**Hand-over note: unmanned survey boat on inflatable pontoons**

I visited a small firm that surveys reservoirs, lakes and harbours. They want an unmanned boat that takes water samples at depth, so that nobody leans over the side of a dinghy. Others have asked for the same. Plan on 50 a year, each built to order and repaired by its owner with hand tools.

**Work**
- Take water from any depth to 100 m, with a 12 kg instrument hanging at the sampling point. Full depth within 5 minutes.
- Then fill one laboratory bottle (1.25 litres, 92 mm across, 250 mm high) within 10 minutes, free of the previous sample.
- Carry 30 kg of instruments on deck, held by 25 mm straps.
- Run 4 hours at about 3 knots, and hold station.
- Electrical draw up to 1,400 W, at 25.6 V nominal to suit their chargers.

**Handling**
- At most 3.2 m long, 2.1 m wide and 1.4 m high, for their trailer.
- At most 120 kg empty, for four people.
- The crew pulls it up beaches and lifts it by one bow with up to 500 N.

**Conditions**
- Fresh and salt water, weed and shallow edges. It will run aground, and that must not wreck the drive.
- In short chop one bow rides up to 200 mm above the other. The deck must not be twisted by that.
- Lowered gear will snag on the bottom. A snag must not turn the boat over.
- Electrical equipment to IP65.
- One button on deck must stop everything that moves.

The maker is a small marine equipment builder with machining, welding and assembly benches. Its suppliers cover castings, mouldings, sheet metal, coated fabrics, printing, surface treatment, rubber goods and electronics.

---

**What the boat has to bear**

- Afloat: 120 kg empty, 30 kg on deck, 12 kg below and a full bottle make 163 kg.
- Hose: 12 kg of instrument, 1.6 kg of intake and about 1 kg of wet hose pull with 143 N. A snag pulls harder, so something must slip. I set 250 N.
- Thrust: 150 N on each motor mount.
- Bow lift: the hull is a lever about its rear pivot, so 500 N at the tip gives 500 × 2,170 / 1,452 = 750 N at the front foot. At 750 mm off centre that is 560 N m of roll.

**1. Two slim tubes, far apart**

A single wide hull would put the hose over its side or stern. Over the stern, a 250 N snag acts 1.2 m further aft and drags the stern down. Two tubes 1,500 mm apart leave open water between them, and the boat is 1,824 mm wide.

Each tube is 320 mm across behind the bow and 244 mm at the stern. Fully under water, the long cones of both tubes would displace about 260 litres, against the 163 kg. The taper lets air pressure wedge the rigid stern cap tighter. It also costs buoyancy aft, where I need it. A baffle splits each tube into two chambers.

**2. A deck that chop cannot twist**

A rigid frame would take the 200 mm between the bows as twist. Instead the deck stands on a rear arch with a pivot on each hull, and on one ball above the middle of a front arch. The front arch rolls 6° each way. That parts its feet by 2 × 750 × sin 6° = 157 mm, and the bow tips by about 230 mm.

Each front foot rides on a sprung arm, 446 mm from its pivot, with 3.5° of travel in bump and 5° in rebound. A low-pressure air spring carries it. A 26 mm rubber inside that spring ends the bump, and a damper the rebound.

Rubber buffers 360 mm off centre end the roll. The bow lift puts 560 / 0.36 = 1.6 kN on one, which is rated for 2.5 kN. The horn under it sees 36 MPa against 65 MPa in a weld zone.

**3. Steering and grounding**

One propeller with a rudder steers poorly at rest. Two reversible thrusters steer by speed difference and hold station. Each is a 600 W flooded motor at 3,000 rpm, or 1.9 N m. With no dry space inside, it needs no shaft seal.

Each thruster hangs 303 mm below a tilt pivot. Thrust puts up to 150 × 303 / 45 = 1.0 kN on an 8 mm nylon pin. The pin shears at about 6 kN over its two planes (100 mm² × 60 MPa), which is 6 × 45 / 385 = 0.7 kN on the shoe. The pod then kicks up. The shoe reaches 7 mm below the nozzle, so it grounds first.

**4. A hose, with the pump on deck**

A closing bottle on a line needs a trigger and a fresh trip for each depth. A pump at the bottom needs 100 m of power cable. A deck pump only has to overcome hose friction and about 1 m of lift: 0.24 + 0.10 = 0.34 bar, against the 8 m lift it is rated for. Wound up for a shallow sample, the hose has about twice that friction, and at 5 °C half as much again: 0.24 × 3 + 0.10 = 0.8 bar, all the pump has. Pump and bore must be settled anew.

The 107 m hose has a 6.5 mm bore and holds 3.6 litres. At 0.6 l/min, flushing takes 6 minutes and the bottle 2 more. A three-way valve sends the flush overboard.

**5. The reel**

A 150 mm core would need five layers, and the slipping pull would vary by over 40% from first to last. A 310 mm core holds 111 m in three layers and varies by 11%. The limiter slips at 40 N m, which is 250 N on the lowest layer and 226 N on the top one.

The motor gives 0.95 N m × 60 × 0.55 = 31 N m, or 175 N on the top layer against the 143 N needed. At 25 rpm, 100 m takes just under 4 minutes. A brake holds the motor. A second encoder reads the drum itself, so the depth stays right after a slip.

**6. Guiding the hose**

The sheave travels with the turn leaving the drum, so the hose runs straight. It turns about the main guide rod, so a plumb hose does not twist the carriage. Friction of about 90 N (350 N × 0.25) faces a 240 N screw drive. The hose falls through a deck well 1,600 mm aft of the bow tips, where the tubes are still 282 mm across.

**7. Power and stopping**

Eight 60 Ah lithium iron phosphate cells give 25.6 V and 1,536 Wh. Thrusters, reel and the rest are rated at 1,200 + 150 + 50 = 1,400 W, or 55 A. Those are shaft ratings for the motors, so losses may add a fifth: about 66 A, still within the 80 A fuse. In use the controller holds both thrusters together to 1,160 W, which with 1.2 × (150 + 50) = 240 W for the reel and the rest makes 1,400 W. The stop button lies in series with the coil of the contactor that feeds every drive. Radio and positioning stay on.

Pod cables run along the deck and down the rear legs to a connector on each hull. A loop behind it allows for the tilt. Sensor leads follow the carriage in rolling loops.

**How it is made, at 50 a year**

- No injection moulds. Cases, cells, motors, reducer, springs, dampers and valves are bought.
- Tubes: PVC-coated polyester. Flat fabric takes no double curve, so five mitred cones form the raised bow. Laps are hot-air welded; tapes back the ring seams. Only the plain PVC pieces are formed hot: caps, baffles and bow patches.
- Frame: 6063-T6 box section, sawn, drilled in jigs and TIG welded. Spacers stop through-bolts from crushing it.
- Plates: laser-cut 6061-T6 or 5052-H32.
- Sockets, feet and barrels: milled or turned. Where they are welded in, their seats are finished afterwards.
- Studs, king pins and shafts: 316 stainless. Pivot bushes: acetal.
- Carriage, guards and propellers: sintered PA12, since their shapes would need moulds or long milling otherwise. The sheave is sintered with them.

**Assembly and service**

1. Close the tubes, test them for leaks, glue on the bow handles, and bond each rail under its sleeve.
2. Screw pivots and air springs to the skis, the long plates that lie on the rails, and the skis to the rails.
3. Pin on arms, knuckles and pods; set both arches on them, then the deck.
4. Bolt down the level wind, then the wound reel.
5. Fit the cases, wire and plumb, and try the stop circuit.

The battery lifts off after four plugs and four screws. A sheared pin is replaced by hand.

**Check against the brief**

The changes called for above and below, among them the sample valve at the bottle's cap, are not yet in the model that follows, and they hold up its release.

- Size: met, at 2,820 × 1,824 × 1,220 mm against 3.2 × 2.1 × 1.4 m. With the pods raised the boat is 3,045 mm long.
- Mass: the budget is 92 kg and my estimate of the built boat is nearer 105 kg. Either meets 120 kg; to be weighed.
- 100 m within 5 minutes: met by calculation, just under 4.
- Bottle within 10 minutes: about 8, with one hose volume of flushing. Flow in the hose is slow and smooth, so some of the previous sample may cling to the wall. Before each lowering the pump therefore empties the raised hose by drawing air, about 6 minutes more per sample, and runs on as the hose goes down, so that no trapped air is squeezed against it. For a shallow sample the flush then only refills the hose, and rinsing it takes up the 2 minutes to spare. That time is to be tested, as is what still clings, also from higher up. After one hose volume, up to a quarter of a smooth stream is still such old water, so a quicker flush has to be worked out. The metre of tube between valve and bottle is not flushed at all. That is a miss: the valve must sit at the bottle's cap, and its bracket there, its lead and its way overboard have to be worked out.
- Bottle and straps: met, with a 94 mm rack hole for 92 mm and 32 mm slots for 25 mm.
- 12 kg below: met by calculation for the running winch, 143 N and about 10 N of sheave friction against 175 N. Its start from rest, where a worm loses more, is not worked out yet, and the hose's maker must state strength and stretch at 250 N.
- 30 kg on deck: expected only when split between the two forward bays; the trim is not shown and has to be calculated. All in one bay, a full-thrust start can put a stern under. The controller therefore raises thrust gently enough for that load too, at a rate to be tested; holding station gets slower.
- 4 hours at 3 knots: I allow 350 W, so 1,400 of 1,536 Wh. That is thin for an ageing pack; to be tested, as is holding station. Below 1,400 / 1,536 = 91% of its capacity it falls short, so larger cells are needed.
- 1,400 W at 25.6 V: met, the draw by the controller's limit. Full thrust while hauling could take about 1,700 W with motor losses, so the thrusters are held to 1,160 W and the whole boat to 1,400 W; the thrust left is to be tested.
- Bows 200 mm apart: met, 230 mm.
- 500 N bow lift: to be tested. The damper lies aslant, and at full bump its line passes only 103 mm from the arm's pivot. If it ended the bump, it would take (750 × 0.446 − 200 × 0.322) / 0.103 = 2.6 kN of its 3 kN with 200 N from the air spring at 322 mm, and could see 3.2 kN with the air spring flat. So the rubber in the air spring stops the arm first, at 750 × 0.446 / 0.322 = 1.0 kN, which costs 1.5° of travel. It has 1,490 mm² and about 5 MPa of stiffness, so it gives by 1,040 × 26 / (1,490 × 5) = 3.6 mm, and the damper would bottom only after 8 mm. Lifted by its tip, the tube may crease just ahead of its rail, so each bow has a webbing handle glued on there. Pulled taut, the handle leaves the tube along the skin with about 400 N at each end, which shears 50 × 107 mm of glue with 0.07 MPa. Handle and tube are to be tested at 500 N.
- Grounding: pin load to be tested. So are weed, and the wear of beaching, which falls on a second skin along keel and bow.
- Snag: I expect the boat to stay upright, though a stern may dip under when pulled abeam; to be tested, once the righting moment left then is known.
- IP65: the bought cases that hold electronics are rated for it, but they are drilled, so their seals are to be tested, as are those of the pods. Missed by the pump box, which has weep holes so that a split tube can drain. The flow meter hangs in the open under the bottle rack. Pump motor, valve and flow meter are therefore ordered in IP65 themselves; whether such types fit is to be checked.
- Stop button: met in the circuit; to be tried on every boat.
- Salt water: each pod has a zinc anode, but its life is not shown, and the aluminium's surface treatment has yet to be chosen.
- Hand tools: enough for screwed parts, but thruster bearings need their base warmed to 100 °C, so a spare pod should be on offer.

The slim sterns are the main weakness. If an aft chamber goes flat, the boat will not stay upright, and it carries no foam. This stays open: foam or further air chambers must be added aft, enough to keep it upright.

design.py (build123d, millimetres) builds the pieces and their assembly, and ends with product, the parts list, where each made piece names the folder of its shop programs. Its other words: bodies: what moves as one, the first standing still; joins: how the copies of a body hold; joints: a tree, each at 0 in the pose drawn; stops: copies that meet at the end of a range; loops: pins that close a linkage; couples: gears, screws, belts and cables; springs: their two ends; cables: drawn only; order: each copy with the way it comes from, and how far; show: about six seconds of the product at work; digs: goes into the ground; carries: the load of its use; yearly: how many are made in a year; spec: the ratings, loads, sizes and flows of such a product; drives: what moves each axis; tools: tool points with their payload; balances: it walks, flies, swims or balances; unit: two parts of one bought reducer or screw. Part 1 of 6:

FILE: design.py
"""Inflatable pontoon survey boat, fitted for water sampling. x runs aft from the bows, y to starboard, z up from the keels."""

from functools import cache
from math import asin, atan, cos, degrees, pi, radians, sin, sqrt, tan

from build123d import *


SIDES = (-1, 1)  # port, starboard
UP, DOWN, AFT, FORE, PORT, STBD = (0, 0, 1), (0, 0, -1), (1, 0, 0), (-1, 0, 0), (0, -1, 0), (0, 1, 0)
ON = (Align.CENTER, Align.CENTER, Align.MIN)
UNDER = (Align.CENTER, Align.CENTER, Align.MAX)
PITCH = {3: 0.5, 4: 0.7, 5: 0.8, 6: 1, 8: 1.25, 12: 1.75}  # ISO 261 coarse
CLEAR = {3: 3.4, 4: 4.5, 5: 5.5, 6: 6.6, 8: 9, 12: 12.5}  # ISO 273, but closer for M12
CLINCH_HOLE = {3: 4.2, 6: 8.7}  # self-clinching nuts and standoffs
G14, G14_PITCH, G14_DRILL = 13.157, 1.337, 11.8  # ISO 228 G1/4
SPACER_D, SPACER_WALL, SPACER_SHORT = {8: 14, 12: 18}, 2.5, 0.3  # tubes that keep a bolt from crushing a box section, cut short so that it always grips
SEAL_D, SEAL_T, SEAL_GAP, LIMITER_D = 20, 2.5, 2, 12  # where a screw passes the floor of a case, a spacer takes its load and a rubber ring is squeezed by a fifth
ANGLE_CORNER = 6  # of bent brackets
GLUE = 0.1  # bond line on the fabric


def sind(a): return sin(radians(a))
def cosd(a): return cos(radians(a))
def tand(a): return tan(radians(a))


# ---------------------------------------------------------------- pontoons
HULL_Y, TUBE_TOP = 750, 325
SKIN = 1  # PVC-coated polyester
CONE_X, CONE_R, TAPER = 600, 160, 1.1
CONE = Plane((CONE_X + CONE_R * sind(TAPER), 0, TUBE_TOP - CONE_R * cosd(TAPER)), x_dir=STBD, z_dir=(cosd(TAPER), 0, sind(TAPER)))
CONE_L = 2100
BOW = [(105, 284, 102), (160, 248, 121), (235, 214, 138), (320, 190, 150), (415, 174, 157)]  # x, z and radius of the balls that five mitred cones wrap: flat fabric takes no double curve
SHOULDER_AT, MIDDLE_AT, STERN_AT = -80, 900, 1975  # the ring seams of the two long panels, along the tube's axis
LAP_W, LAP_RISE, TAPE_W = 25, 32, 40  # each panel's welded lap, the angle at which it climbs onto its own edge, and the tape inside each ring seam
BOW_CAP_T, BOW_CAP_LAP = 1.5, 25
PATCH_X, PATCH_Z, PATCH_LEAN, PATCH_W = 38, 293, 33, 216
PATCH = Location((PATCH_X, 0, PATCH_Z), (0, PATCH_LEAN, 0))
KEEL_W, KEEL_START, KEEL_END = 100, 495, 2570
BOW_HANDLE_AT, BOW_HANDLE_W, BOW_HANDLE_T, BOW_HANDLE_LOOP, BOW_HANDLE_RISE, BOW_HANDLE_END = 18, 50, 2, 100, 45, 40  # aft of the shoulder; the loop's radius and its height over the tube; its ends' height over the tube's axis
BAFFLE_AT, BAFFLE_H, BAFFLE_CORNER = MIDDLE_AT - TAPE_W / 2 - 1, 110, 90  # its skirt opens aft, just inside the fore panel's mouth
CAP_AT, CAP_H, CAP_CROWN, CAP_CORNER, CAP_T = STERN_AT - 30, 80, 500, 12, 2  # a rigid dished end; 30 of its skirt are bonded inside the skin
VALVE_AT, VALVE_RISE, VALVE_HOLE, VALVE_PATCH = (715, 1055), 14, 24, 72  # one valve a chamber
SKI_X0, SKI_X1, SKI_W, SKI_T = 612, 2585, 150, 3
RAIL_W, RAIL_H, RAIL_WALL, PLUG_T = 100, 30, 1.5, 3
RAIL_Z = TUBE_TOP + GLUE
SKI_Z = RAIL_Z + RAIL_H + SKIN
SKI_TOP = SKI_Z + SKI_T
SLEEVE_L, SLEEVE_EDGE, SLEEVE_RISE, SLEEVE_HOLE = 1840, 246, 1.3, 14
SLEEVE = Location((SKI_X0 + 2 * PLUG_T, 0, SLEEVE_EDGE), (0, -SLEEVE_RISE, 0))
SKI_SCREWS = [(x, y) for x in (650, 1080, 1240, 1660, 2090, 2250, 2545) for y in (-35, 35)]
RIVET_NUT_HOLE = 9

# ---------------------------------------------------------------- suspension
PIVOT_Z, ARM_X, REAR_X = 435, 1160, 2170
PIVOT_H = PIVOT_Z - SKI_TOP
CHEEK_R, CHEEK_T, CHEEK_BASE, CHEEK_Y, CHEEK_SCREW = 52, 12, 84, 64, 28
GRIP = 2 * CHEEK_Y + CHEEK_T
PIN_D, PIN_WALL, PIN_HOLE, RUNNING_PLAY = 16, 1.5, 12.1, 0.08  # the sleeve that each pivot turns on
HEX_AF, STUD_THREAD, RELIEF = 30, 20, 2.65
BUSH_D, BUSH_L, BUSH_FLANGE, BUSH_T, BUSH_PRESS = 22, 10, 30, 2.6, 0.1
BUSH_PLAY = 0.2  # a bush closes by its interference when pressed in, and half of this is left
BARREL_D, BARREL_L, BARREL_FLAT = 75, 110, 28
LIGHTENING_D, LIGHTENING_R = 20, 24
BEAM_H, BEAM_WALL, ARM_WALL, FRONT_W, REAR_W = 40, 3, 2.5, 80, 60
ARM_RISE, ARM_L, ARM_NOSE, ARM_STUD, ARM_SPRING, ARM_CAP_T = 4, 556, 60, 446, 322, 2
ARM = Location((ARM_X, 0, PIVOT_Z), (0, ARM_RISE, 0))
ACCESS_D, DRAIN_D = 14, 8  # for an M8 screw's head, and at a tube's low end
BEAD_D, BEAD_T, BEAD_SCREW, BELLOWS_D, BELLOWS_R, BELLOWS_WALL = 140, 10, 61, 156, 23, 3
BEAD_SEAT_D, BEAD_SEAT_H, BEAD_W = 76, 13, 8  # 108 of wall are free between these raised seats, which full rebound parts by 81 (112 and 87 at the front)
AIR_INLET_Y, AIR_OUTLET_Y = 52, 25  # beside the arm, and inside the bead
SPRING_TOP = ARM * Pos(-ARM_SPRING, 0, -BEAM_H / 2)
UPPER_BEAD = (SPRING_TOP * Pos(0, 0, -BEAD_SEAT_H)).position
SPRING_X = UPPER_BEAD.X - (UPPER_BEAD.Z - SKI_TOP - BEAD_SEAT_H) * tand(ARM_RISE / 2)
BUMP_D, BUMP_H, BEAD_BOSS = 50, 26, 10  # a rubber inside the bellows meets the upper plate well before the damper bottoms
HEAVE, BUMP = 5, 3.5  # of an arm: where the damper bottoms, each way, and where the bump rubber stops it
DAMPER_X, DAMPER_H, DAMPER_AT, DAMPER_D, DAMPER_L, DAMPER_ROD, PISTON_T = 1060, 15, 200, 20, 70, 8, 8  # to starboard of each arm
EYE_BORE, EYE_W, BOSS_D, LUG_TOP, LUG_SCREW = 10, 12, 18, 12, 17
DAMPER_Y = CHEEK_Y - (CHEEK_T + EYE_W) / 2
ROLL, BUFFER_D, BUFFER_H, BUFFER_THREAD, TONGUE_W, TONGUE_WALL, FRONT_RAIL_WALL = 6, 40, 30, 9, 50, 3, 4
BALL_BORE, BALL_D, BALL_W, RACE_D, RACE_W = 17, 29, 20, 35, 12  # ISO 12240-1 series G, GE17: it tilts 19 degrees, and the stops allow 13
BALL_WASHER = (8.4, 21, 4)  # DIN 7349 M8, no wider than the ball's face
RACE_SEAT = RACE_D + 0.05  # a slip fit, finished after welding
CLIP_T, CLIP_GROOVE, CLIP_SLOT = 1.5, 37, 1.6  # DIN 472 35 x 1.5
FOOT_COLLAR, STUD_NECK, STUD_NECK_D = 14, 5, 21
FOOT_BALL = ARM * Pos(-ARM_STUD, 0, BEAM_H / 2 + FOOT_COLLAR + BALL_W / 2)
FRONT_X, FOOT_Z = FOOT_BALL.position.X, FOOT_BALL.position.Z
SOCKET_W, SOCKET_L, SOCKET_H, SOCKET_DROP, SOCKET_MOUTH, BLOCK_CORNER = 54, 90, 54, 10, 31, 12
CENTRE_SOCKET_D, SOCKET_DRAIN, SOCKET_DRAIN_Y, SOCKET_DRAIN_Z = 60, 10, 27, 3  # two holes in each foot drain its leg
FRONT_Z, FRONT_SLOPE, CENTRE_COLLAR = 607, 25, 28
CENTRE_Z = FRONT_Z + BEAM_H / 2 + CENTRE_COLLAR + BALL_W / 2
FRONT_LEG = (FRONT_Z - (FOOT_Z - SOCKET_DROP + SOCKET_H / 2)) / sind(FRONT_SLOPE)
FRONT_KNEE = HULL_Y - SOCKET_W / 2 - FRONT_LEG * cosd(FRONT_SLOPE)
FOOT_W, FOOT_L, FOOT_H = 44, 70, 54
KING_D, KING_AF, KING_COLLAR, KING_THREAD, KING_STUB, FINE = 24, 40, 6, 16, 19, 1.5  # this pin alone keeps a hull from rolling
SWIVEL_D, SWIVEL_L, SWIVEL_FLANGE = 30, 12, 38  # its bushes
KING_TOP = KING_COLLAR + FOOT_H + 2 * BUSH_T + 0.5
REAR_FOOT_Z = PIVOT_Z + BARREL_FLAT + KING_COLLAR + BUSH_T
REAR_Z, REAR_SLOPE = 637, 30
REAR_LEG = (REAR_Z - (REAR_FOOT_Z + FOOT_H / 2)) / sind(REAR_SLOPE)
REAR_KNEE = HULL_Y - FOOT_W / 2 - REAR_LEG * cosd(REAR_SLOPE)

# ---------------------------------------------------------------- deck
DECK_X0, DECK_X1, DECK_W, DECK_T = 835, 2200, 1000, 2
FRAME_W, FRAME_H, FRAME_WALL, BEARER_Y = 30, 50, 2, 220
FRAME_Z0 = REAR_Z + BEAM_H / 2
FRAME_Z, DECK_UNDER = FRAME_Z0 + FRAME_H / 2, FRAME_Z0 + FRAME_H
DECK_Z = DECK_UNDER + DECK_T
DECK_X, SIDE_Y = (DECK_X0 + DECK_X1) / 2, (DECK_W - FRAME_W) / 2
FRONT_RAIL_X, REAR_RAIL_X = DECK_X0 + FRAME_W / 2, DECK_X1 - FRAME_W / 2
HORN_TOP = FRONT_Z - BEAM_H / 2
BUFFER_Y = (FRAME_Z0 - CENTRE_Z + (CENTRE_Z - HORN_TOP - BUFFER_H) * cosd(ROLL)) / sind(ROLL) - BUFFER_D / 2
CROSS_X, CROSS_H = (1180, 1400), 30  # two cross bearers beside the battery's feet
ARCH_BOLT_Y = (-410, -140, 140, 410)
SIDE_SCREW_X, BEARER_SCREW_X, FRONT_SCREW_Y, DECK_PILOT = (880, 1200, 1520, 1840, 2160), (1080, 1600), (-360, 150, 360), 3.8
DECK_SCREWS = [*((x, s * SIDE_Y) for s in SIDES for x in SIDE_SCREW_X), *((x, s * BEARER_Y) for s in SIDES for x in BEARER_SCREW_X), *((FRONT_RAIL_X, y) for y in FRONT_SCREW_Y)]
DECK_WINDOWS = [(940, -90, 90, 280), (1560, -385, 150, 110), (1470, 375, 140, 90),  # x, y and size: under three cases,
                (1975, -115, 350, 160), (1920, 115, 240, 160), (1885, 385, 530, 140), (1750, -385, 90, 140)]  # and aft, where the deck is kept light and takes no load
LASHINGS, LASHING_SLOT = [(x, s * y) for x in (990, 1170) for y in (250, 455) for s in SIDES], (32, 5)  # for 25 mm straps over the two forward bays that share the deck load
WELL_X0, WELL_X1 = 1540, 1715  # the hose goes down through the deck, between the bearers
GAUGE_Y, GAUGE_STEM, GAUGE_HEAD, GAUGE_BODY, GAUGE_HORN = -355, (30, 30), (75, 32), (60, 30), (36, 28)  # diameter and height of each
KNOB_X = (1430, 2140)  # clamps for side-mounted instruments
STOP_AT, STOP_HOLE = (906, 440), 22.5  # IEC 60947-5-1, 22 mm
GROMMET_AT, GROMMET_HOLE = (960, 400), 14  # the button's lead loops under the deck aft of the roll buffer

# ---------------------------------------------------------------- pods and thrusters
POD_X, POD_Z, POD_D, POD_WALL, POD_L = 2650, 240, 160, 4, 160
POD_SEAT, POD_SEAT_L, BULKHEAD_AT, BULKHEAD_T = 153, 24, 58, 5  # the seat is finished after welding
POD_STOCK_BORE, BULKHEAD_PLAY, SPIGOT_PLAY = 148, 0.6, 0.3  # ahead of the bulkhead, where the skeg stands, the tube keeps its full wall
POD_MOUTH, POD_MOUTH_L = 155, 10  # lets the O-ring past the screw holes
COVER_T, COVER_SPIGOT, COVER_RECESS, COVER_RECESS_L, COVER_SCREW_AT = 4, 22, 124, 13, 6
COVER_GROOVE, COVER_GROOVE_AT, COVER_GROOVE_W = 148.2, 14, 4  # for an O-ring 148 x 3
COVER_PAD, COVER_POCKET_CORNER = 48, 11  # the floor is thick only under the speed controller
POD_GLANDS, POD_GLAND_SIZES = [(0, 25), (0, -25), (-40, -10)], (20, 20, 12)  # supply, motor, sounder or vent
ESC, ESC_SCREW = ((44, 70, 20), ((0, 25), (0, -25), (13, -5))), 40  # size and sockets
TILT_X, TILT_Z, LOCK_R, LOCK_D = 2660, 385, 45, 8
STOP_R, STOP_GAP, HORN_R = 45, 0.5, 54  # a sleeve ahead of the pivot ends the tilt at 0 and 90 degrees
POD_CHEEK_X, POD_CHEEK_SCREWS, POD_CHEEK_EYES = 2295, (2320, 2440, 2560), (2380, 2410, 2480, 2520)
HANGER_T, HANGER_Y, HANGER_TOP, HANGER_END, HANGER_BOSS = 10, 45, 363, 2800, 30
HANGER_WINDOW = (75, -51, 100, 28)  # from the pivot, and its size
HANGER_FOOT = POD_Z + sqrt((POD_D / 2) ** 2 - HANGER_Y ** 2)
THRUSTER_X, THRUSTER_Z = 2740, 82
NOZZLE_R, NOZZLE_BORE, NOZZLE_FRONT, NOZZLE_BACK, FLARE_R, FLARE_L, HUB_D, HUB_L = 75, 69, -22, 54, 16, 10, 62, 72
STAY_D, STAY_AT, GUARD_RINGS, GUARD_T, GUARD_L = 9, -6, (45, 57), 2.5, 10  # no gap passes a finger
SKEG_T, SKEG_L, SKEG_AT = 12, 40, -46
SHOE_T, SHOE_RAKE, SHOE_TOE, ANODE_D, ANODE_T = 12, 28, 5, 32, 12
STATOR_D, STATOR_BORE, ROTOR_D, ROTOR_BORE, BELL_AT, BELL_T, PROP_SCREW = 44, 24, 56, 50, 44, 8, 12
SHAFT_D, TUBE_BORE, TUBE_END, WELL_AT, WELL_D = 8, 16, 40, -12, 52
THRUST_D, THRUST_W, THRUST_RING, THRUST_PRESS = 19, 6, 12, 0.01  # two ball bearings 698 and a spacer in one bore, which is finished after welding
THRUST_LIP, SNAP_T, SNAP_GROOVE, SNAP_SLOT = 1.5, 1, 19.6, 1.1  # a lip takes the thrust ahead, a snap ring SB 19 the thrust astern
THRUST_AT, SNAP_AT = WELL_AT + THRUST_LIP, TUBE_END - THRUST_LIP - SNAP_SLOT
PROP_R, PROP_PITCH, PROP_BLADES, PROP_WALL, NOSE_L, NOSE_SPIGOT, LEAD_H = 67, 110, 3, 6, 34, 12, 19
SOUNDER_X = 2480

# ---------------------------------------------------------------- reel
REEL_X, REEL_Z, FLANGE_D, FLANGE_T, DRUM_W = 1860, 1020, 400, 2.5, 350
CORE_D, CORE_T, CORE_GAP = 310, 1.5, 0.5
ENTRY_W, ENTRY_ANGLE, ENTRY_R, ENTRY_TURN = 16, 24, 60, 70  # the first turn dives through a notch beside the starboard flange, on this radius
HOSE_TIE_TURN, HOSE_TIE_W, HOSE_TIE_T = 60, 4.8, 1.3  # a tie through two holes in that flange, too small for a finger, holds it under the notch
HOSE_D, HOSE_LAYERS, HOSE_LENGTH = 10, 3, 100000
HOSE_R = CORE_D / 2 + HOSE_D / 2 + (HOSE_LAYERS - 1) * HOSE_D * cosd(30)
STUB_Y, STUB_FLANGE, STUB_T, STUB_PCD, STUB_NECK = DRUM_W / 2 + FLANGE_T, 80, 6, 66, 30
POST_W, POST_T, POST_WALL, POST_TOP, POST_FOOT, POST_BOLT = 90, 50, 3, 965, (150, 70, 6), 60
BLOCK_T, BLOCK_H, TENON_L, TENON_SCREW, BLOCK_BORE, BLOCK_PCD = 43.5, 110, 32, 25, 46, 68
BLOCK_Y = BEARER_Y + POST_T / 2 - POST_WALL - BLOCK_T
BEARING_BORE, BEARING_D, BEARING_W, BEARING_RING, BEARING_PLAY = 25, 52, 18, 34, 0.03  # 2205, self-aligning by 1.5 degrees, in a slip seat
SEAT_AT = BLOCK_Y - STUB_Y
SEAT_END, NOSE_AT, NOSE_END, NOSE_D, NOSE_GROOVE, NOSE_RINGS, WATER_D = 39, 56, 90, 16, 12.5, (72, 81), 8
UNION_FLANGE, UNION_T, UNION_D, UNION_L, UNION_SPIGOT, UNION_BORE_L = 90, 9.5, 40, 52, 6, 28
SHOULDER_D, SHOULDER_L, UNION_FLOAT = 8, 10, 1  # the union rides on the stub; its shoulder screws only keep it from turning and from coming off
DRIVE_D, GEAR_W, GEAR_CENTRES, GEAR_RATIO, KEY_W, KEY_L, KEY_DEPTH = 18, 78, 40, 60, 6, 50, 3.5  # size 040 reducer, DIN 6885 key
TORQUE_Y, TORQUE_T, TORQUE_L, GEAR_PCD = BEARER_Y + POST_T / 2 + 4, 4, 150, 75  # the reducer rides on its stub too, held by a torque arm
HUB_SHOULDER = TORQUE_Y + TORQUE_T - STUB_Y
DRIVE_END, KEY_AT = HUB_SHOULDER + GEAR_W - 0.5, HUB_SHOULDER + GEAR_W / 2
GEAR_Y, GEAR_FLANGE, MOTOR_SQ, MOTOR_L, MOTOR_SCREW, BRAKE_L, ENCODER_L = STUB_Y + KEY_AT, 70, 60, 105, 23.5, 32, 24
CUP_D, CUP_BORE, CUP_DEPTH, CUP_H, CUP_T, CUP_WALL, MAGNET_H, MAGNET_GAP, HUB_WASHER = 40, 32, 12, 20, 5, 4, 6, 2, (6.6, 22, 2)  # over the drive stub's end, with the drum's encoder

WIND_X, WIND_Z, WIND_Y, ROD_D, LEAD = 1655, 790, 205, 16, 2  # the sheave's axis, which is also the main rod's
STEADY_AT, SCREW_AT, HOME_AT = (80, -48), (82, 0), (45, -45)  # second rod, lead screw and home sensor: aft and up from that axis
BRACKET_X, BRACKET_T, BRACKET_W, BRACKET_H, BRACKET_FOOT, BRACKET_BOLT, BRACKET_BOLT_Y = 1708, 4, 144, 110, 50, 60, 243
CARRIAGE_T, CARRIAGE_WALL, CARRIAGE_BACK, NUT_RECESS, NUT_PCD = 70, 5, 98, 7, 16
CHEEK_CLIP_AT, LOOP_DROP, LOOP_APART = (30, 36), 25, 5  # one saddle keeps the counter's lead off the lead screw; another, on the carriage's back, takes the pull of both rolling loops
NEMA_17, NEMA_PILOT = 31, 22
JOURNAL_D, SCREW_BUSH_W, SCREW_BUSH_T = 6, 40, 10
HOME_GAP, COUNT_GAP, DOCK_GAP = 0.5, 1, 3.5  # from each sensor to its target, set by its thread
WIND_STROKE = WIND_Y - CARRIAGE_T / 2
SHEAVE_R, SHEAVE_RIM, SHEAVE_W, SHEAVE_PLAY, AXLE_D, COUNT_R, COUNT_ANGLE = 55, 61, 20, 0.5, 22, 40, 160
KEEPER_R, KEEPER_ANGLES, KEEPER_D, KEEPER_WALL = 67, (100, 160), 8, 1  # two tubes keep a slack hose in the groove, and their bolts from drawing the cheeks onto the sheave
FALL_X = WIND_X - SHEAVE_R  # ahead of the centre of mass, where the tubes are still full
THROAT_AT, THROAT_R, DOCK_SENSOR_AT, DOCK_BOSS = 50, 11, 94, 32  # the fairlead's throat, down from the sheave's axis; the dock sensor sees the hose tail through its wall
MOUTH_AT, MOUTH_R, MOUTH_WALL, MOUTH_TURN = 107, 40, 6.5, 95  # its bell opens past the level, below the bearers, so a hose that trails any way meets no edge
WEIGHT_D, WEIGHT_H, WEIGHT_NECK, INLETS, INLET_AT = 60, 80, 30, 6, 34
WEIGHT_TOP, TAIL_H = WIND_Z - MOUTH_AT - 21, 42  # its 45 degree shoulder lies in the bell

# ---------------------------------------------------------------- cases and what is in them
CASE_WALL, CASE_RIM, CASE_RIM_H, CASE_GASKET, GASKET_FREE, CASE_EDGE = 4, 8, 6, 1.5, 1.9, 12
BATTERY = dict(length=410, width=204, base=184, lid=96, corner=25, bevel=22, crown=0, latch=130, latch_w=80, ribs=(-176, -84, 84, 176), end_ribs=(-60, -20, 20, 60))
CONTROL = dict(length=385, width=180, base=85, lid=60, corner=30, bevel=0, crown=24, latch=95, latch_w=44, ribs=(-135, -55, 55, 135), end_ribs=(-40, 40))
BATTERY_X, BATTERY_Y, BATTERY_FEET = 1310, 50, 12
BATTERY_Z, PACK_TRAY_T = DECK_Z + BATTERY_FEET + 1.6, 3  # on a washer over each foot
PACK_TRAY_Z = BATTERY_Z + CASE_WALL + SEAL_GAP
BATTERY_FLOOR = PACK_TRAY_Z + PACK_TRAY_T
BATTERY_AT = Pos(BATTERY_X, BATTERY_Y, BATTERY_Z) * Rot(0, 0, 180)
CELLS, CELL_T, CELL_W, CELL_H, CELL_POLE, POLE_H = 8, 29, 135, 185, 48, 4  # 60 Ah LiFePO4
PACK_X, PACK_Y, PLATE_T, PLATE_W, PLATE_H, PLATE_FOOT = 1290, BATTERY_Y, 4, 164, 160, 38  # the plates end 29 below the poles
PAD_T, PAD_GAP, PLATE_SLOT = 3, 2, 6  # foam pads keep the cells pressed, and slots take up the scatter of their stack
PACK_END = CELLS * CELL_T / 2 + PAD_GAP
TIE_Y, TIE_H, PACK_STUD, PACK_STUD_Y, GEAR_SCREW_Y, GEAR_SCREW_H = 74, (30, 145), 24, 62, 45, (60, 140)
PACK_STUDS = [(PACK_X + e * (PACK_END + PACK_STUD), PACK_Y + s * PACK_STUD_Y) for e in SIDES for s in SIDES]
PACK_TRAY, PACK_WINDOW, PACK_FEET = (312, 178), (150, 80), (85, 79)
PACK_SCREWS = [(PACK_X + e * PACK_FEET[0], PACK_Y + s * PACK_FEET[1]) for e in SIDES for s in SIDES]
BUSBAR_W, BUSBAR_T, TIE_L = 18, 2, 260
OUTLETS = [(e * 21, s * 23) for e in (1, -1) for s in SIDES]  # down and across from the middle of the fuse block: both pods, control case, drivers
BATTERY_SOCKETS = [(PACK_Y + y, BATTERY_FLOOR + GEAR_SCREW_H[0] - down) for down, y in OUTLETS]
ISOLATOR_AT, CHARGE_AT = (100, 868), (15, 862)  # y, z on the aft wall
CONTROL_X, CONTROL_Y = 940, -90
CONTROL_AT = Pos(CONTROL_X, CONTROL_Y, DECK_Z) * Rot(0, 0, 90)
TRAY_T, TRAY_CORNER, CONTROL_TRAY = 3, 14, (356, 150)
CONTROL_FEET = [(x, y) for x in (-165, 165) for y in (-57, 57)]
CONTROL_GLANDS, PANEL_SOCKET = [(y, 52) for y in (-34, 0, 34)], (5, 45)
BOARD_AT, BOARD_SIZE, BOARD_T, BOARD_HOLES, STANDOFF_L = (105, 0), (90, 110), 1.6, [(x, y) for x in (-40, 40) for y in (-50, 50)], 10
BOARD_PLUGS = [*((36, y) for y, z in CONTROL_GLANDS), (-38, 0)]  # sampler, supply, stop button, autopilot
MODULES = {"autopilot": ((10, -10), (46, 84, 17), ((12, 10), (-12, 30), (-12, 10), (-12, -28))), "radio": ((-58, 34), (38, 56, 14), ((0, -14),)),
           "computer": ((-62, -38), (60, 46, 24), ((18, 0), (-18, 0))), "receiver": ((-126, 0), (44, 70, 18), ((8, -10),))}  # place, size and sockets
EAR, EAR_T = 5, 2.5  # from a module's end to its screw, and the ear's thickness
PUMP_BOX, PUMP_BOX_X, PUMP_BOX_Y, BOX_WALL, BOX_LID, BOX_BOSS = (340, 170, 135), 1520, -385, 3, 25, 10
PUMP_TRAY, PUMP_TRAY_AT, PUMP_FEET = (224, 150), 38, [(x, y) for x in (-62, 138) for y in (-60, 60)]
WEEP_D, WEEP_HOLES = 8, [(x, y) for x in (-158, 158) for y in (-30, 30)]  # a split tube drains through floor and deck
BOX_FLOOR = DECK_Z + BOX_WALL + SEAL_GAP + TRAY_T
SUCTION_X, SUCTION_Z, DRAIN_X, DRAIN_Z, DELIVERY_Z, VALVE_X, VALVE_Y = 1612, 749, 1470, 734, 799, 1545, -434
PUMP_Y, PUMP_FOOT_X, PUMP_SCREW_Y, PUMP_LEAD_X = -356, 1586, 30, 1528
PUMP_Z = (SUCTION_Z + DELIVERY_Z) / 2
DRIVER_BOX, DRIVER_BOX_X, DRIVER_BOX_Y, DRIVER_GLAND_Z = (240, 160, 125), 1470, 375, 792  # the drivers have a dry box of their own behind the battery
DRIVER_TRAY, DRIVER_FEET = (200, 146), [(x, y) for x in (-88, 88) for y in (-61, 61)]
DRIVERS = {"reel": ((1435, 375), (72, 112, 33), ((-25, 0), (0, -45), (25, 16), (25, 48), (25, -30))),  # link, supply, motor, encoder, sampler driver
           "sampler": ((1526, 347), (34, 60, 25), ((10, -20), (10, 12), (-10, -2), (-10, -22)))}  # stepper, sensors, reel driver, pump and valve
RACK_X0, RACK_X1, RACK_Y, RACK_W, RACK_H, RACK_T, RACK_FOOT = 1835, 2150, -385, 124, 102, 2, 24
BOTTLE_X, SPARE_X, BOTTLE_D, BOTTLE_H, LID_D, LID_H, METER_X = 2005, 1895, 92, 250, 74, 36, 2105
RACK_BOLTS = [(x, RACK_Y + y) for x in (RACK_X0 - RACK_FOOT / 2 - 2, RACK_X1 + RACK_FOOT / 2 + 2) for y in (-40, 40)]


# ================================================================ features that many pieces share
def at(point, toward=UP):
    """The place of a piece whose own z points that way."""
    return Plane(point, z_dir=toward).location


def hole(point, along, d, depth, **more):
    return {"at": tuple(point), "along": tuple(along), "d": d, "depth": depth, **more}


def tapped(point, along, size, depth, through=False, pitch=None):
    """A tapped hole; a blind one is drilled three pitches deeper than its thread."""
    step = pitch or PITCH[size]
    drill_d = G14_DRILL if size == G14 else round(size - step + 0.04, 1)
    return hole(point, along, drill_d, depth + 3 * step, tap=size, tap_depth=depth + 2 * step * through, **({"pitch": pitch} if pitch else {}))


def reamed(point, along, d, depth):
    return hole(point, along, d - 0.25, depth + 2, ream=d)


def drill(holes):
    """Takes a table of holes out of the piece that is being built."""
    for h in holes:
        d = h.get("ream", h["d"])
        if "travel" in h:
            with BuildSketch(Plane(h["at"], x_dir=AFT, z_dir=h["along"])) as opening:
                SlotCenterToCenter(h["travel"], d)
            extrude(opening.sketch, h["depth"], mode=Mode.SUBTRACT)
            continue
        with Locations(at(h["at"], h["along"])):
            Cylinder(d / 2, h["depth"], align=ON, mode=Mode.SUBTRACT)
            with Locations((0, 0, h["depth"])):
                Cone(d / 2, 0, d / 2 / tand(59), align=ON, mode=Mode.SUBTRACT)
            if "tap" in h:
                Cylinder(h["tap"] / 2, h["tap_depth"], align=ON, mode=Mode.SUBTRACT)
            if "countersink" in h:
                Cone(h["countersink"] / 2, 0, h["countersink"] / 2, align=ON, mode=Mode.SUBTRACT)


def boss(point, along, d, length, mode=Mode.ADD):
    with Locations(at(point, along)):
        Cylinder(d / 2, length, align=ON, mode=mode)


def bore(point, along, d, length):
    boss(point, along, d, length, Mode.SUBTRACT)


def block(point, size, corner=0, mode=Mode.ADD):
    """A box that stands on that point, with its upright edges rounded."""
    with BuildSketch(Plane(point)) as plan:
        RectangleRounded(*size[:2], corner) if corner else Rectangle(*size[:2])
    with BuildPart(mode=Mode.PRIVATE) as solid:
        extrude(plan.sketch, size[2])
    add(solid.part, mode=mode)


def turned(profile, holes=()):
    """A piece revolved about z from its (radius, z) outline."""
    with BuildPart() as piece:
        with BuildSketch(Plane.XZ):
            Polygon(*profile, align=None)
        revolve(axis=Axis.Z)
        drill(holes)
    return piece.part


def ring(bore_d, outer_d, length, z=0):
    return turned([(bore_d / 2, z), (outer_d / 2, z), (outer_d / 2, z + length), (bore_d / 2, z + length)])


def make_spacer(bolt, *sections):  # cut short for each section that it passes
    return ring(SPACER_D[bolt] - 2 * SPACER_WALL, SPACER_D[bolt], sum(height - SPACER_SHORT for height in sections))


def spacer_hole(point, bolt, height):
    return hole(point, DOWN, SPACER_D[bolt] + 0.25, height + 1)


def tube_cut(width, height, wall, x0, x1, start=(0, 0), end=(0, 0)):
    """A length of box section along x; each end has a mitre (in plan) and a bevel (in side view)."""
    return dict(width=width, height=height, wall=wall, x0=x0, x1=x1, start=start, end=end)


def box_tube(cut, holes=()):
    width, height, wall = cut["width"], cut["height"], cut["wall"]
    with BuildPart() as tube:
        with BuildSketch(Plane.YZ.offset(cut["x0"] - width)):
            RectangleRounded(width, height, wall)
            Rectangle(width - 2 * wall, height - 2 * wall, mode=Mode.SUBTRACT)
        extrude(amount=cut["x1"] - cut["x0"] + 2 * width)
        for x, (mitre, bevel), keep in ((cut["x0"], cut["start"], Keep.TOP), (cut["x1"], cut["end"], Keep.BOTTOM)):
            split(bisect_by=Plane((x, 0, 0), z_dir=(1, -tand(mitre), -tand(bevel))), keep=keep)
        drill(holes)
    return tube.part


def angle_bracket(width, height, foot, t, corner, holes):
    """An upright on x = 0 to t, bent at a radius of 1.5 t into a foot on z = 0 that reaches to x = foot."""
    with BuildPart() as bracket:
        with BuildSketch(Plane.XZ) as side:
            Polygon((0, 0), (foot, 0), (foot, t), (t, t), (t, height), (0, height), align=None)
            fillet(side.vertices().sort_by_distance((t, t, 0))[0], 1.5 * t)
            fillet(side.vertices().sort_by_distance((0, 0, 0))[0], 2.5 * t)
        extrude(amount=width / 2, both=True)
        fillet(bracket.edges().filter_by(Axis.X).group_by(Axis.Z)[-1] + bracket.edges().filter_by(Axis.Z).group_by(Axis.X)[-1], corner)
        drill(holes)
    return bracket.part


def slot(point, along, d, depth, travel):
    """A hole that is drawn out along x."""
    return hole(point, along, d, depth, travel=travel)


def around(radius, angles):
    return [(radius * cosd(a), radius * sind(a)) for a in angles]


DIAGONALS = (45, 135, 225, 315)


# ================================================================ standard parts
def socket_screw(d, length, head_d, head_h, top_d, key):
    with BuildPart() as screw:
        add(turned([(0, -length), (0.4 * d, -length), (d / 2, 0.1 * d - length), (d / 2, 0), (head_d / 2, 0), (head_d / 2, head_h - (head_d - top_d) / 2), (top_d / 2, head_h), (0, head_h)]))
        with BuildSketch(Plane.XY.offset(head_h)):
            RegularPolygon(key / 2, 6, major_radius=False)
        extrude(amount=-0.55 * head_h, mode=Mode.SUBTRACT)
    return screw.part


@cache
def make_cap_screw(d, length):  # ISO 4762
    head, key = {3: (5.5, 2.5), 4: (7, 3), 5: (8.5, 4), 6: (10, 5), 8: (13, 6), 12: (18, 10)}[d]
    return socket_screw(d, length, head, d, 0.9 * head, key)


@cache
def make_button_screw(d, length):  # ISO 7380
    head, key = {3: (5.7, 2), 4: (7.6, 2.5), 5: (9.5, 3), 6: (10.5, 4), 8: (14, 5)}[d]
    return socket_screw(d, length, head, 0.55 * d, head - 0.8 * d, key)


@cache
def make_hexagon_bolt(length):  # M12, ISO 4014 and ISO 4017
    with BuildPart() as bolt:
        with BuildSketch():
            RegularPolygon(9, 6, major_radius=False)
        extrude(amount=7.5)
        Cone(16.5, 9, 7.5, align=ON, mode=Mode.INTERSECT)
        add(make_threaded_rod(12, length))
    return bolt.part


def make_threaded_rod(d, length):
    return turned([(0, -length), (d / 2 - 0.6, -length), (d / 2, 0.6 - length), (d / 2, 0), (0, 0)])


def make_set_screw():  # ISO 4026 M4 x 4
    with BuildPart() as screw:
        add(make_threaded_rod(4, 4))
        with BuildSketch():
            RegularPolygon(1, 6, major_radius=False)
        extrude(amount=-1.5, mode=Mode.SUBTRACT)
    return screw.part


def make_countersunk_screw(length=8):  # ISO 10642 M3
    with BuildPart() as screw:
        add(turned([(0, -length), (1.5, -length), (1.5, -1.86), (3.36, 0), (0, 0)]))
        with BuildSketch():
            RegularPolygon(1, 6, major_radius=False)
        extrude(amount=-1.3, mode=Mode.SUBTRACT)
    return screw.part


@cache
def make_tapping_screw(d, length):  # ISO 7049
    with BuildPart() as screw:
        add(turned([(0, -length), (0.1 * d, -length), (d / 2, 0.8 * d - length), (d / 2, 0), (0.95 * d, 0), (0.95 * d, 0.48 * d), (0.63 * d, 0.83 * d), (0, 0.83 * d)]))
        with Locations(*[Location((0, 0, 0.83 * d), (0, 0, a)) for a in (0, 90)]):
            Box(d, 0.2 * d, 0.5 * d, align=UNDER, mode=Mode.SUBTRACT)
    return screw.part


@cache
def make_lock_nut(d):  # ISO 7040
    flats, body, height = {5: (8, 4.7, 6.2), 6: (10, 5.2, 7), 8: (13, 6.8, 9.2), 12: (18, 10.8, 14.4)}[d]
    with BuildPart() as nut:
        with BuildSketch():
            RegularPolygon(flats / 2, 6, major_radius=False)
        extrude(amount=body)
        with Locations((0, 0, body)):
            Cone(0.47 * flats, 0.4 * flats, height - body, align=ON)
        bore((0, 0, 0), UP, d, height)
    return nut.part


WASHER = {5: (5.3, 10, 1), 6: (6.4, 18, 1.6), 8: (8.4, 24, 2), 12: (13, 24, 2.5)}  # ISO 7093, and ISO 7089 for M5 and M12
SMALL_WASHER = (6.4, 12, 1.6)  # ISO 7089 M6
LARGE_WASHER = (13, 37, 3)  # ISO 7093 M12


@cache
def make_washer(d):
    return ring(*WASHER[d])


@cache
def make_shoulder_screw(d, length):  # ISO 7379; its shoulder seats on z = 0
    size, thread_l, head, head_h, key = {8: (6, 11, 13, 5.5, 4), 10: (8, 13, 16, 7, 5)}[d]
    with BuildPart() as screw:
        add(make_threaded_rod(size, thread_l))
        boss((0, 0, 0), UP, d - 0.03, length)
        boss((0, 0, length), UP, head, head_h)
        with BuildSketch(Plane.XY.offset(length + head_h)):
            RegularPolygon(key / 2, 6, major_radius=False)
        extrude(amount=-0.55 * head_h, mode=Mode.SUBTRACT)
    return screw.part


BLIND_NUT_DEPTH = 11


def make_blind_nut():  # M6, self-clinching, with a closed end
    shank = CLINCH_HOLE[6] / 2
    return turned([(3, -0.9), (shank, -0.9), (shank, 0), (5.5, 0), (5.5, BLIND_NUT_DEPTH + 1), (0, BLIND_NUT_DEPTH + 1), (0, BLIND_NUT_DEPTH), (3, BLIND_NUT_DEPTH)])


def make_clinch_stud():  # M6 x 18, flush head
    return turned([(0, 0), (3, 0), (3, 17.4), (2.4, 18), (0, 18)])


@cache
def make_clinch_nut():  # M6
    shank = CLINCH_HOLE[6] / 2
    return turned([(3, -0.9), (shank, -0.9), (shank, 0), (5.5, 0), (5.5, 4), (3, 4)])


def make_rivet_nut():  # M6, flat head as thick as the sleeve
    return turned([(3, -14), (RIVET_NUT_HOLE / 2, -14), (RIVET_NUT_HOLE / 2, 0), (6.5, 0), (6.5, SKIN), (3, SKIN)])


def make_o_ring(bore_d, cord):
    with BuildPart() as seal:
        Torus((bore_d + cord) / 2, cord / 2)
    return seal.part


GLAND = {12: (15, 6.4), 16: (19, 10.4), 20: (24, 12.4)}  # EN 62444: across flats, bore
GLAND_THREAD, GLAND_H = 10, 24


@cache
def make_gland(d):
    flats, way = GLAND[d]
    with BuildPart() as gland:
        add(turned([(0, -GLAND_THREAD), (d / 2, -GLAND_THREAD), (d / 2, 18), (flats / 2 - 0.5, 18), (way / 2 + 2, GLAND_H), (0, GLAND_H)]))
        for z, height in ((0, 4), (7, 11)):
            with BuildSketch(Plane.XY.offset(z)):
                RegularPolygon(flats / 2, 6, major_radius=False)
            extrude(amount=height)
        bore((0, 0, -GLAND_THREAD), UP, way, GLAND_THREAD + GLAND_H)
    return gland.part


@cache
def make_gland_nut(d):
    with BuildPart() as nut:
        with BuildSketch():
            RegularPolygon(GLAND[d][0] / 2 + 1, 6, major_radius=False)
            Circle(d / 2, mode=Mode.SUBTRACT)
        extrude(amount=5)
    return nut.part


CONNECTOR_THREAD, CONNECTOR_D, CONNECTOR_H = 9, 16, 22


def make_hose_connector(height=CONNECTOR_H):  # G1/4 to 10 mm hose; its barb lies inside the hose
    r = CONNECTOR_D / 2
    with BuildPart() as connector:
        add(turned([(0, -CONNECTOR_THREAD), (G14 / 2, -CONNECTOR_THREAD), (G14 / 2, 0), (r, 0), (r, height - 3), (r - 2, height), (0, height)]))
        with BuildSketch():
            RegularPolygon(8.5, 6, major_radius=False)
        extrude(amount=12)
        bore((0, 0, -CONNECTOR_THREAD), UP, WATER_D, CONNECTOR_THREAD + height)
        bore((0, 0, 8), UP, HOSE_D + 0.2, height)
    return connector.part


SENSOR_L, SENSOR_AF = 45, 17


def make_sensor_nut():
    with BuildPart() as nut:
        with BuildSketch():
            RegularPolygon(SENSOR_AF / 2, 6, major_radius=False)
            Circle(6, mode=Mode.SUBTRACT)
        extrude(amount=4)
    return nut.part


def make_sensor(reach):
    """M12 x 1 barrel sensor with its lock nut on z = 0; its face lies reach below."""
    nut = make_sensor_nut()
    with BuildPart() as sensor:
        boss((0, 0, -reach), UP, 12, SENSOR_L)
        add(nut)
    return sensor.part


def make_cable_clip():
    """Bonded saddle with a tie round a cable along x."""
    with BuildPart() as clip:
        block((0, 0, 0), (26, 26, 2), 4)
        boss((-2.5, 0, CLIP_H), AFT, 17, 5)
        bore((-3, 0, CLIP_H), AFT, 13, 6)
    return clip.part


CLIP_H, COUPLING_H, COUPLING_L = 9, 16, 90


def make_pod_connector():
    """Keyed plug and socket with their locking ring, along x on a bonded saddle."""
    with BuildPart() as connector:
        block((-20, 0, 0), (36, 36, 2), 4)
        block((-20, 0, 2), (14, 18, COUPLING_H - 8))
        boss((-COUPLING_L / 2, 0, COUPLING_H), AFT, 22, COUPLING_L)
        boss((0, 0, COUPLING_H), AFT, 27, 20)
    return connector.part


# ================================================================ pontoons
def tube_r(along):
    return CONE_R - along * tand(TAPER)


# Panel k is the cone that wraps balls k and k + 1. Two cones round one ball meet in a plane, and that is their seam.
KNEES = [*((Vector(x, 0, z), r) for x, z, r in BOW), *((CONE.offset(along).origin, tube_r(along) * cosd(TAPER)) for along in (SHOULDER_AT, MIDDLE_AT, CONE_L))]
AXES = [Plane(a, x_dir=STBD, z_dir=b - a) for (a, _), (b, _) in zip(KNEES, KNEES[1:])]
FLARES = [degrees(asin((q - r) / (b - a).length)) for (a, r), (b, q) in zip(KNEES, KNEES[1:])]
FORE_PANEL, AFT_PANEL = len(BOW), len(BOW) + 1
BOW_MOUTH = (SKIN + GLUE) / sind(FLARES[0]) - BOW[0][2] * sind(FLARES[0])  # where the bow cap has stepped in under the first cone


def panel_r(k, z, grow=0):
    return (KNEES[k][1] + grow) / cosd(FLARES[k]) + z * tand(FLARES[k])


def seam(k, grow=0):
    """The plane in which panel k begins."""
    if k == 0:
        return AXES[0].offset(BOW_MOUTH)
    if k >= AFT_PANEL:
        return CONE.offset(MIDDLE_AT if k == AFT_PANEL else STERN_AT)
    (centre, r), way = KNEES[k], AXES[k - 1].z_dir / cosd(FLARES[k - 1]) + AXES[k].z_dir / cosd(FLARES[k])
    return Plane(centre - way * (r + grow) * (tand(FLARES[k - 1]) + tand(FLARES[k])) / way.length ** 2, x_dir=STBD, z_dir=way)


def panel_at(k, side=0):
    """z runs aft and x to the lap: on top of a bow cone, and inboard, opposite the valve, on a long panel."""
    return AXES[k].location * Rot(0, 0, 90 + side * (90 + VALVE_RISE))


@cache
def panel_cone(k, grow):
    """In its own frame, and longer than the panel at both ends."""
    start, end = -CONE_R / 2, (KNEES[k + 1][0] - KNEES[k][0]).length + CONE_R / 2
    return turned([(0, start), (panel_r(k, start, grow), start), (panel_r(k, end, grow), end), (0, end)])


@cache
def tube_cone(grow):
    with BuildPart() as cone:
        with Locations(CONE):
            Cone(CONE_R + grow, tube_r(CONE_L) + grow, CONE_L, align=ON)
    return cone.part


def tube_length(k, grow, start, end):
    """What panel k encloses between two planes, larger all round by grow."""
    cone = panel_at(k) * panel_cone(k, grow)
    with BuildPart() as length:
        add(cone)
        split(bisect_by=start)
        split(bisect_by=end, keep=Keep.BOTTOM)
    return length.part


def bow_ball(grow, skirt=False):
    """The ball nose about the first cone's axis, with the bow cap's skirt if that is asked for."""
    end = BOW_MOUTH + BOW_CAP_LAP
    with BuildPart() as ball:
        with BuildSketch(Plane.XZ):
            with BuildLine():
                crown = CenterArc((0, 0), BOW[0][2] + grow, -90, 90 - FLARES[0])
                rim = crown @ 1
                lap = [(rim.X, rim.Y + (SKIN + GLUE) / sind(FLARES[0])), (panel_r(0, end, grow - SKIN - GLUE), end), (0, end)]
                Polyline(rim, *(lap if skirt else [(0, rim.Y)]), crown @ 0)
            make_face()
        revolve(axis=Axis.Z)
    return ball.part


@cache
def tube_body(grow):
    """The inflated tube, larger all round by grow: a ball nose, a raised bow and a long cone."""
    seams = [AXES[0].offset(-(BOW[0][2] + grow) * sind(FLARES[0])), *(seam(k + 1, grow) for k in range(len(AXES)))]
    lengths = [panel_at(0) * bow_ball(grow), *(tube_length(k, grow, *seams[k:k + 2]) for k in range(len(AXES)))]
    with BuildPart() as body:
        add(lengths)
    return body.part


def valve_seat(side, along):
    """On the tube's outer flank: z out of the skin, x aft."""
    out = CONE.x_dir * side * cosd(VALVE_RISE) + CONE.y_dir * sind(VALVE_RISE)
    return Plane(CONE.offset(along).origin + out * tube_r(along), x_dir=CONE.z_dir * cosd(TAPER) - out * sind(TAPER), z_dir=out * cosd(TAPER) + CONE.z_dir * sind(TAPER))


def panel_seams(k, side=0):
    return [Plane(panel_at(k, side).inverse() * seam(j).location) for j in (k, k + 1)]


def panel_valves(k, side=0):
    return [Plane(panel_at(k, side).inverse() * valve_seat(side, VALVE_AT[k - FORE_PANEL]).location)] if side else []

def make_panel(k, side=0):
    """Cut flat and closed by a hot-air welded lap, which bears 0.2 MPa at the relief pressure. Adhesive fills the lap's inner crease under each tape and skirt."""
    raised, outer, inner = (panel_cone(k, grow) for grow in (SKIN, 0, -SKIN))
    edge = Plane((panel_r(k, 0), 0, 0), x_dir=(0, 1, 0), z_dir=(-sind(FLARES[k]), 0, -cosd(FLARES[k])))  # across the panel's inner edge, y outward
    ramp, crest, (start, end) = SKIN / tand(LAP_RISE), -SKIN * tand(LAP_RISE / 2), panel_seams(k, side)
    with BuildPart() as panel:
        with BuildSketch(edge):
            Polygon((crest - 6 * ramp, -5 * SKIN), (LAP_W - 1, -5 * SKIN), (LAP_W + 0.4, 2 * SKIN), (crest + ramp, 2 * SKIN), align=None)
        extrude(amount=CONE_L, both=True)
        add(raised, mode=Mode.INTERSECT)
        add(outer)
        add(inner, mode=Mode.SUBTRACT)
        with BuildSketch(edge):
            Polygon((0, -GLUE), (-2 * ramp, -GLUE - 2 * SKIN), (0, -GLUE - 2 * SKIN), align=None)
        extrude(amount=CONE_L, both=True, mode=Mode.SUBTRACT)
        split(bisect_by=start)
        split(bisect_by=end, keep=Keep.BOTTOM)
        for seat in panel_valves(k, side):
            bore(seat.offset(1).origin, -seat.z_dir, VALVE_HOLE, 6)
    return panel.part


def make_seam_tape(k):
    """Inside the seam at which panel k begins, lapping half onto each panel."""
    outer, inner = ([tube_length(k - 1, grow, seam(k).offset(-TAPE_W / 2), seam(k, grow)), tube_length(k, grow, seam(k, grow), seam(k).offset(TAPE_W / 2))] for grow in (-GLUE - SKIN, -GLUE - 2 * SKIN))
    with BuildPart() as tape:
        add(outer)
        add(inner, mode=Mode.SUBTRACT)
    return tape.part


def make_bow_cap():
    """The air wedges it into the first cone."""
    outer, inner = bow_ball(0, skirt=True), bow_ball(-BOW_CAP_T, skirt=True)
    with BuildPart() as cap:
        add(outer)
        add(inner, mode=Mode.SUBTRACT)
    return cap.part


def make_bow_patch():
    """Plain PVC, formed hot; it doubles the skin where the bow runs up a beach."""
    outer, inner = PATCH.inverse() * tube_body(GLUE + SKIN), PATCH.inverse() * tube_body(GLUE)
    with BuildPart() as patch:
        Box(CONE_X, PATCH_W, CONE_R, align=(Align.MIN, Align.CENTER, Align.MAX))
        add(outer, mode=Mode.INTERSECT)
        add(inner, mode=Mode.SUBTRACT)
    return patch.part


def make_keel_strip():
    """Wear strip along the keel."""
    outer, inner = tube_body(GLUE + SKIN), tube_body(GLUE)
    with BuildPart() as strip:
        with Locations((KEEL_START, 0, POD_Z - 40)):
            Box(KEEL_END - KEEL_START, KEEL_W, POD_Z, align=(Align.MIN, Align.CENTER, Align.MAX))
        add(outer, mode=Mode.INTERSECT)
        add(inner, mode=Mode.SUBTRACT)
    return strip.part


def make_bow_handle():
    """Webbing across the tube, just ahead of the rail. Pulled taut it leaves the skin at a tangent, so its glued ends are sheared and not peeled."""
    outer, inner = panel_cone(FORE_PANEL, GLUE + BOW_HANDLE_T), panel_cone(FORE_PANEL, GLUE)
    centre = (0, CONE_R + BOW_HANDLE_RISE - BOW_HANDLE_LOOP, 0)
    with BuildPart() as handle:
        add(outer)
        boss(centre, UP, 2 * (BOW_HANDLE_LOOP + BOW_HANDLE_T), CONE_R)
        bore(centre, UP, 2 * BOW_HANDLE_LOOP, CONE_R)
        add(inner, mode=Mode.SUBTRACT)
        with Locations((0, BOW_HANDLE_END, BOW_HANDLE_AT)):
            Box(4 * CONE_R, 2 * CONE_R, BOW_HANDLE_W, align=(Align.CENTER, Align.MIN, Align.MIN), mode=Mode.INTERSECT)
    return handle.part


def dish(less):
    """The baffle's outside, smaller all round by less. Its skirt has the tool's draft, and is rolled out onto the skin as it is glued."""
    radius, height = tube_r(BAFFLE_AT - (BAFFLE_H - BAFFLE_CORNER) / 2) - SKIN - less, BAFFLE_H - less
    with BuildPart() as form:
        Cone(radius, radius - height * tand(TAPER), height, align=ON)
        fillet(form.edges().filter_by(GeomType.CIRCLE).sort_by(Axis.Z)[-1], BAFFLE_CORNER - less)
    return form.part


def make_baffle():
    """Plain PVC film, formed hot; it parts each tube into two chambers."""
    outer, inner = dish(0), dish(SKIN)
    with BuildPart() as baffle:
        add(outer)
        add(inner, mode=Mode.SUBTRACT)
    return baffle.part


def cap_form(less):
    """The stern cap's outside, smaller all round by less."""
    radius = tube_r(CAP_AT) - SKIN - GLUE - less
    with BuildPart() as form:
        with BuildSketch(Plane.XZ) as side:
            Polygon((0, 0), (radius, 0), (radius - 2 * CAP_H * tand(TAPER), 2 * CAP_H), (0, 2 * CAP_H), align=None)
            with Locations((0, CAP_H - CAP_CROWN)):
                Circle(CAP_CROWN - less, mode=Mode.INTERSECT)
            fillet(side.vertices().sort_by_distance((radius, CAP_H, 0))[0], CAP_CORNER - less)
        revolve(axis=Axis.Z)
    return form.part


def make_stern_cap():
    """The air wedges it into the tube's taper."""
    outer, inner = cap_form(0), cap_form(CAP_T)
    with BuildPart() as cap:
        add(outer)
        add(inner, mode=Mode.SUBTRACT)
    return cap.part


@cache
def sleeve_form(grow):
    """The tube with its rail, in the sleeve's own frame."""
    cone = tube_cone(GLUE + grow)
    with BuildPart() as form:
        add(cone)
        with Locations((CONE_X + CONE_L / 2, 0, SLEEVE_EDGE)):
            Box(CONE_L, RAIL_W + 2 * (GLUE + grow), SKI_Z - SKIN + grow - SLEEVE_EDGE, align=ON)
    return SLEEVE.inverse() * form.part


SLEEVE_HOLES = [hole((SLEEVE.inverse() * Pos(x, y, SKI_Z)).position, (-sind(SLEEVE_RISE), 0, -cosd(SLEEVE_RISE)), SLEEVE_HOLE, 3) for x, y in SKI_SCREWS if x < SKI_X0 + SLEEVE_L]


def make_sleeve():
    """Bonded to both flanks of the tube, it holds the rail down and keeps the tube from rolling."""
    outer, inner = sleeve_form(SKIN), sleeve_form(0)
    with BuildPart() as sleeve:
        Box(SLEEVE_L, 2 * CONE_R, CONE_R, align=(Align.MIN, Align.CENTER, Align.MIN))
        add(outer, mode=Mode.INTERSECT)
        add(inner, mode=Mode.SUBTRACT)
        drill(SLEEVE_HOLES)
    return sleeve.part


def make_air_valve():
    """Inflation and relief valve with its cap, on a soft flange."""
    seat = tube_r(VALVE_AT[0]) + 2
    with BuildPart() as valve:
        boss((0, 0, -8), UP, VALVE_PATCH, 11)
        boss((-VALVE_PATCH, 0, -seat), AFT, 2 * (seat + 2.5), 2 * VALVE_PATCH, Mode.INTERSECT)
        bore((-VALVE_PATCH, 0, -seat), AFT, 2 * (seat + GLUE), 2 * VALVE_PATCH)
        add(turned([(0, -26), (VALVE_HOLE / 2 - 2, -26), (VALVE_HOLE / 2 - 0.2, -22), (VALVE_HOLE / 2 - 0.2, 0.5), (24, 0.5), (24, 9), (21, 13), (0, 13)]))
        block((0, 0, 13), (30, 6, 5), 2)
        bore((0, 0, -26), UP, 14, 28)
    return valve.part


RAIL = tube_cut(RAIL_W, RAIL_H, RAIL_WALL, SKI_X0 + PLUG_T, SKI_X1 - PLUG_T)
RAIL_HOLES = [hole((x, y, RAIL_H / 2), DOWN, RIVET_NUT_HOLE, 4) for x, y in SKI_SCREWS]


def make_rail():
    return box_tube(RAIL, RAIL_HOLES)


def make_rail_plug():
    with BuildPart() as plug:
        block((0, 0, 0), (RAIL_W, RAIL_H, PLUG_T), RAIL_WALL)
        block((0, 0, -14), (RAIL_W - 2 * RAIL_WALL, RAIL_H - 2 * RAIL_WALL, 14), 1)
        block((0, 0, -14), (RAIL_W - 4 * RAIL_WALL, RAIL_H - 4 * RAIL_WALL, 14), 1, Mode.SUBTRACT)
    return plug.part


CHEEK_SCREWS = [(x + e * CHEEK_SCREW, s * CHEEK_Y) for x in (ARM_X, REAR_X) for s in SIDES for e in SIDES] + [(x, s * CHEEK_Y) for s in SIDES for x in POD_CHEEK_SCREWS]
BEAD_SCREWS = [(SPRING_X, s * BEAD_SCREW) for s in SIDES]
LUG_SCREWS = [(DAMPER_X + e * LUG_SCREW, CHEEK_Y) for e in SIDES]
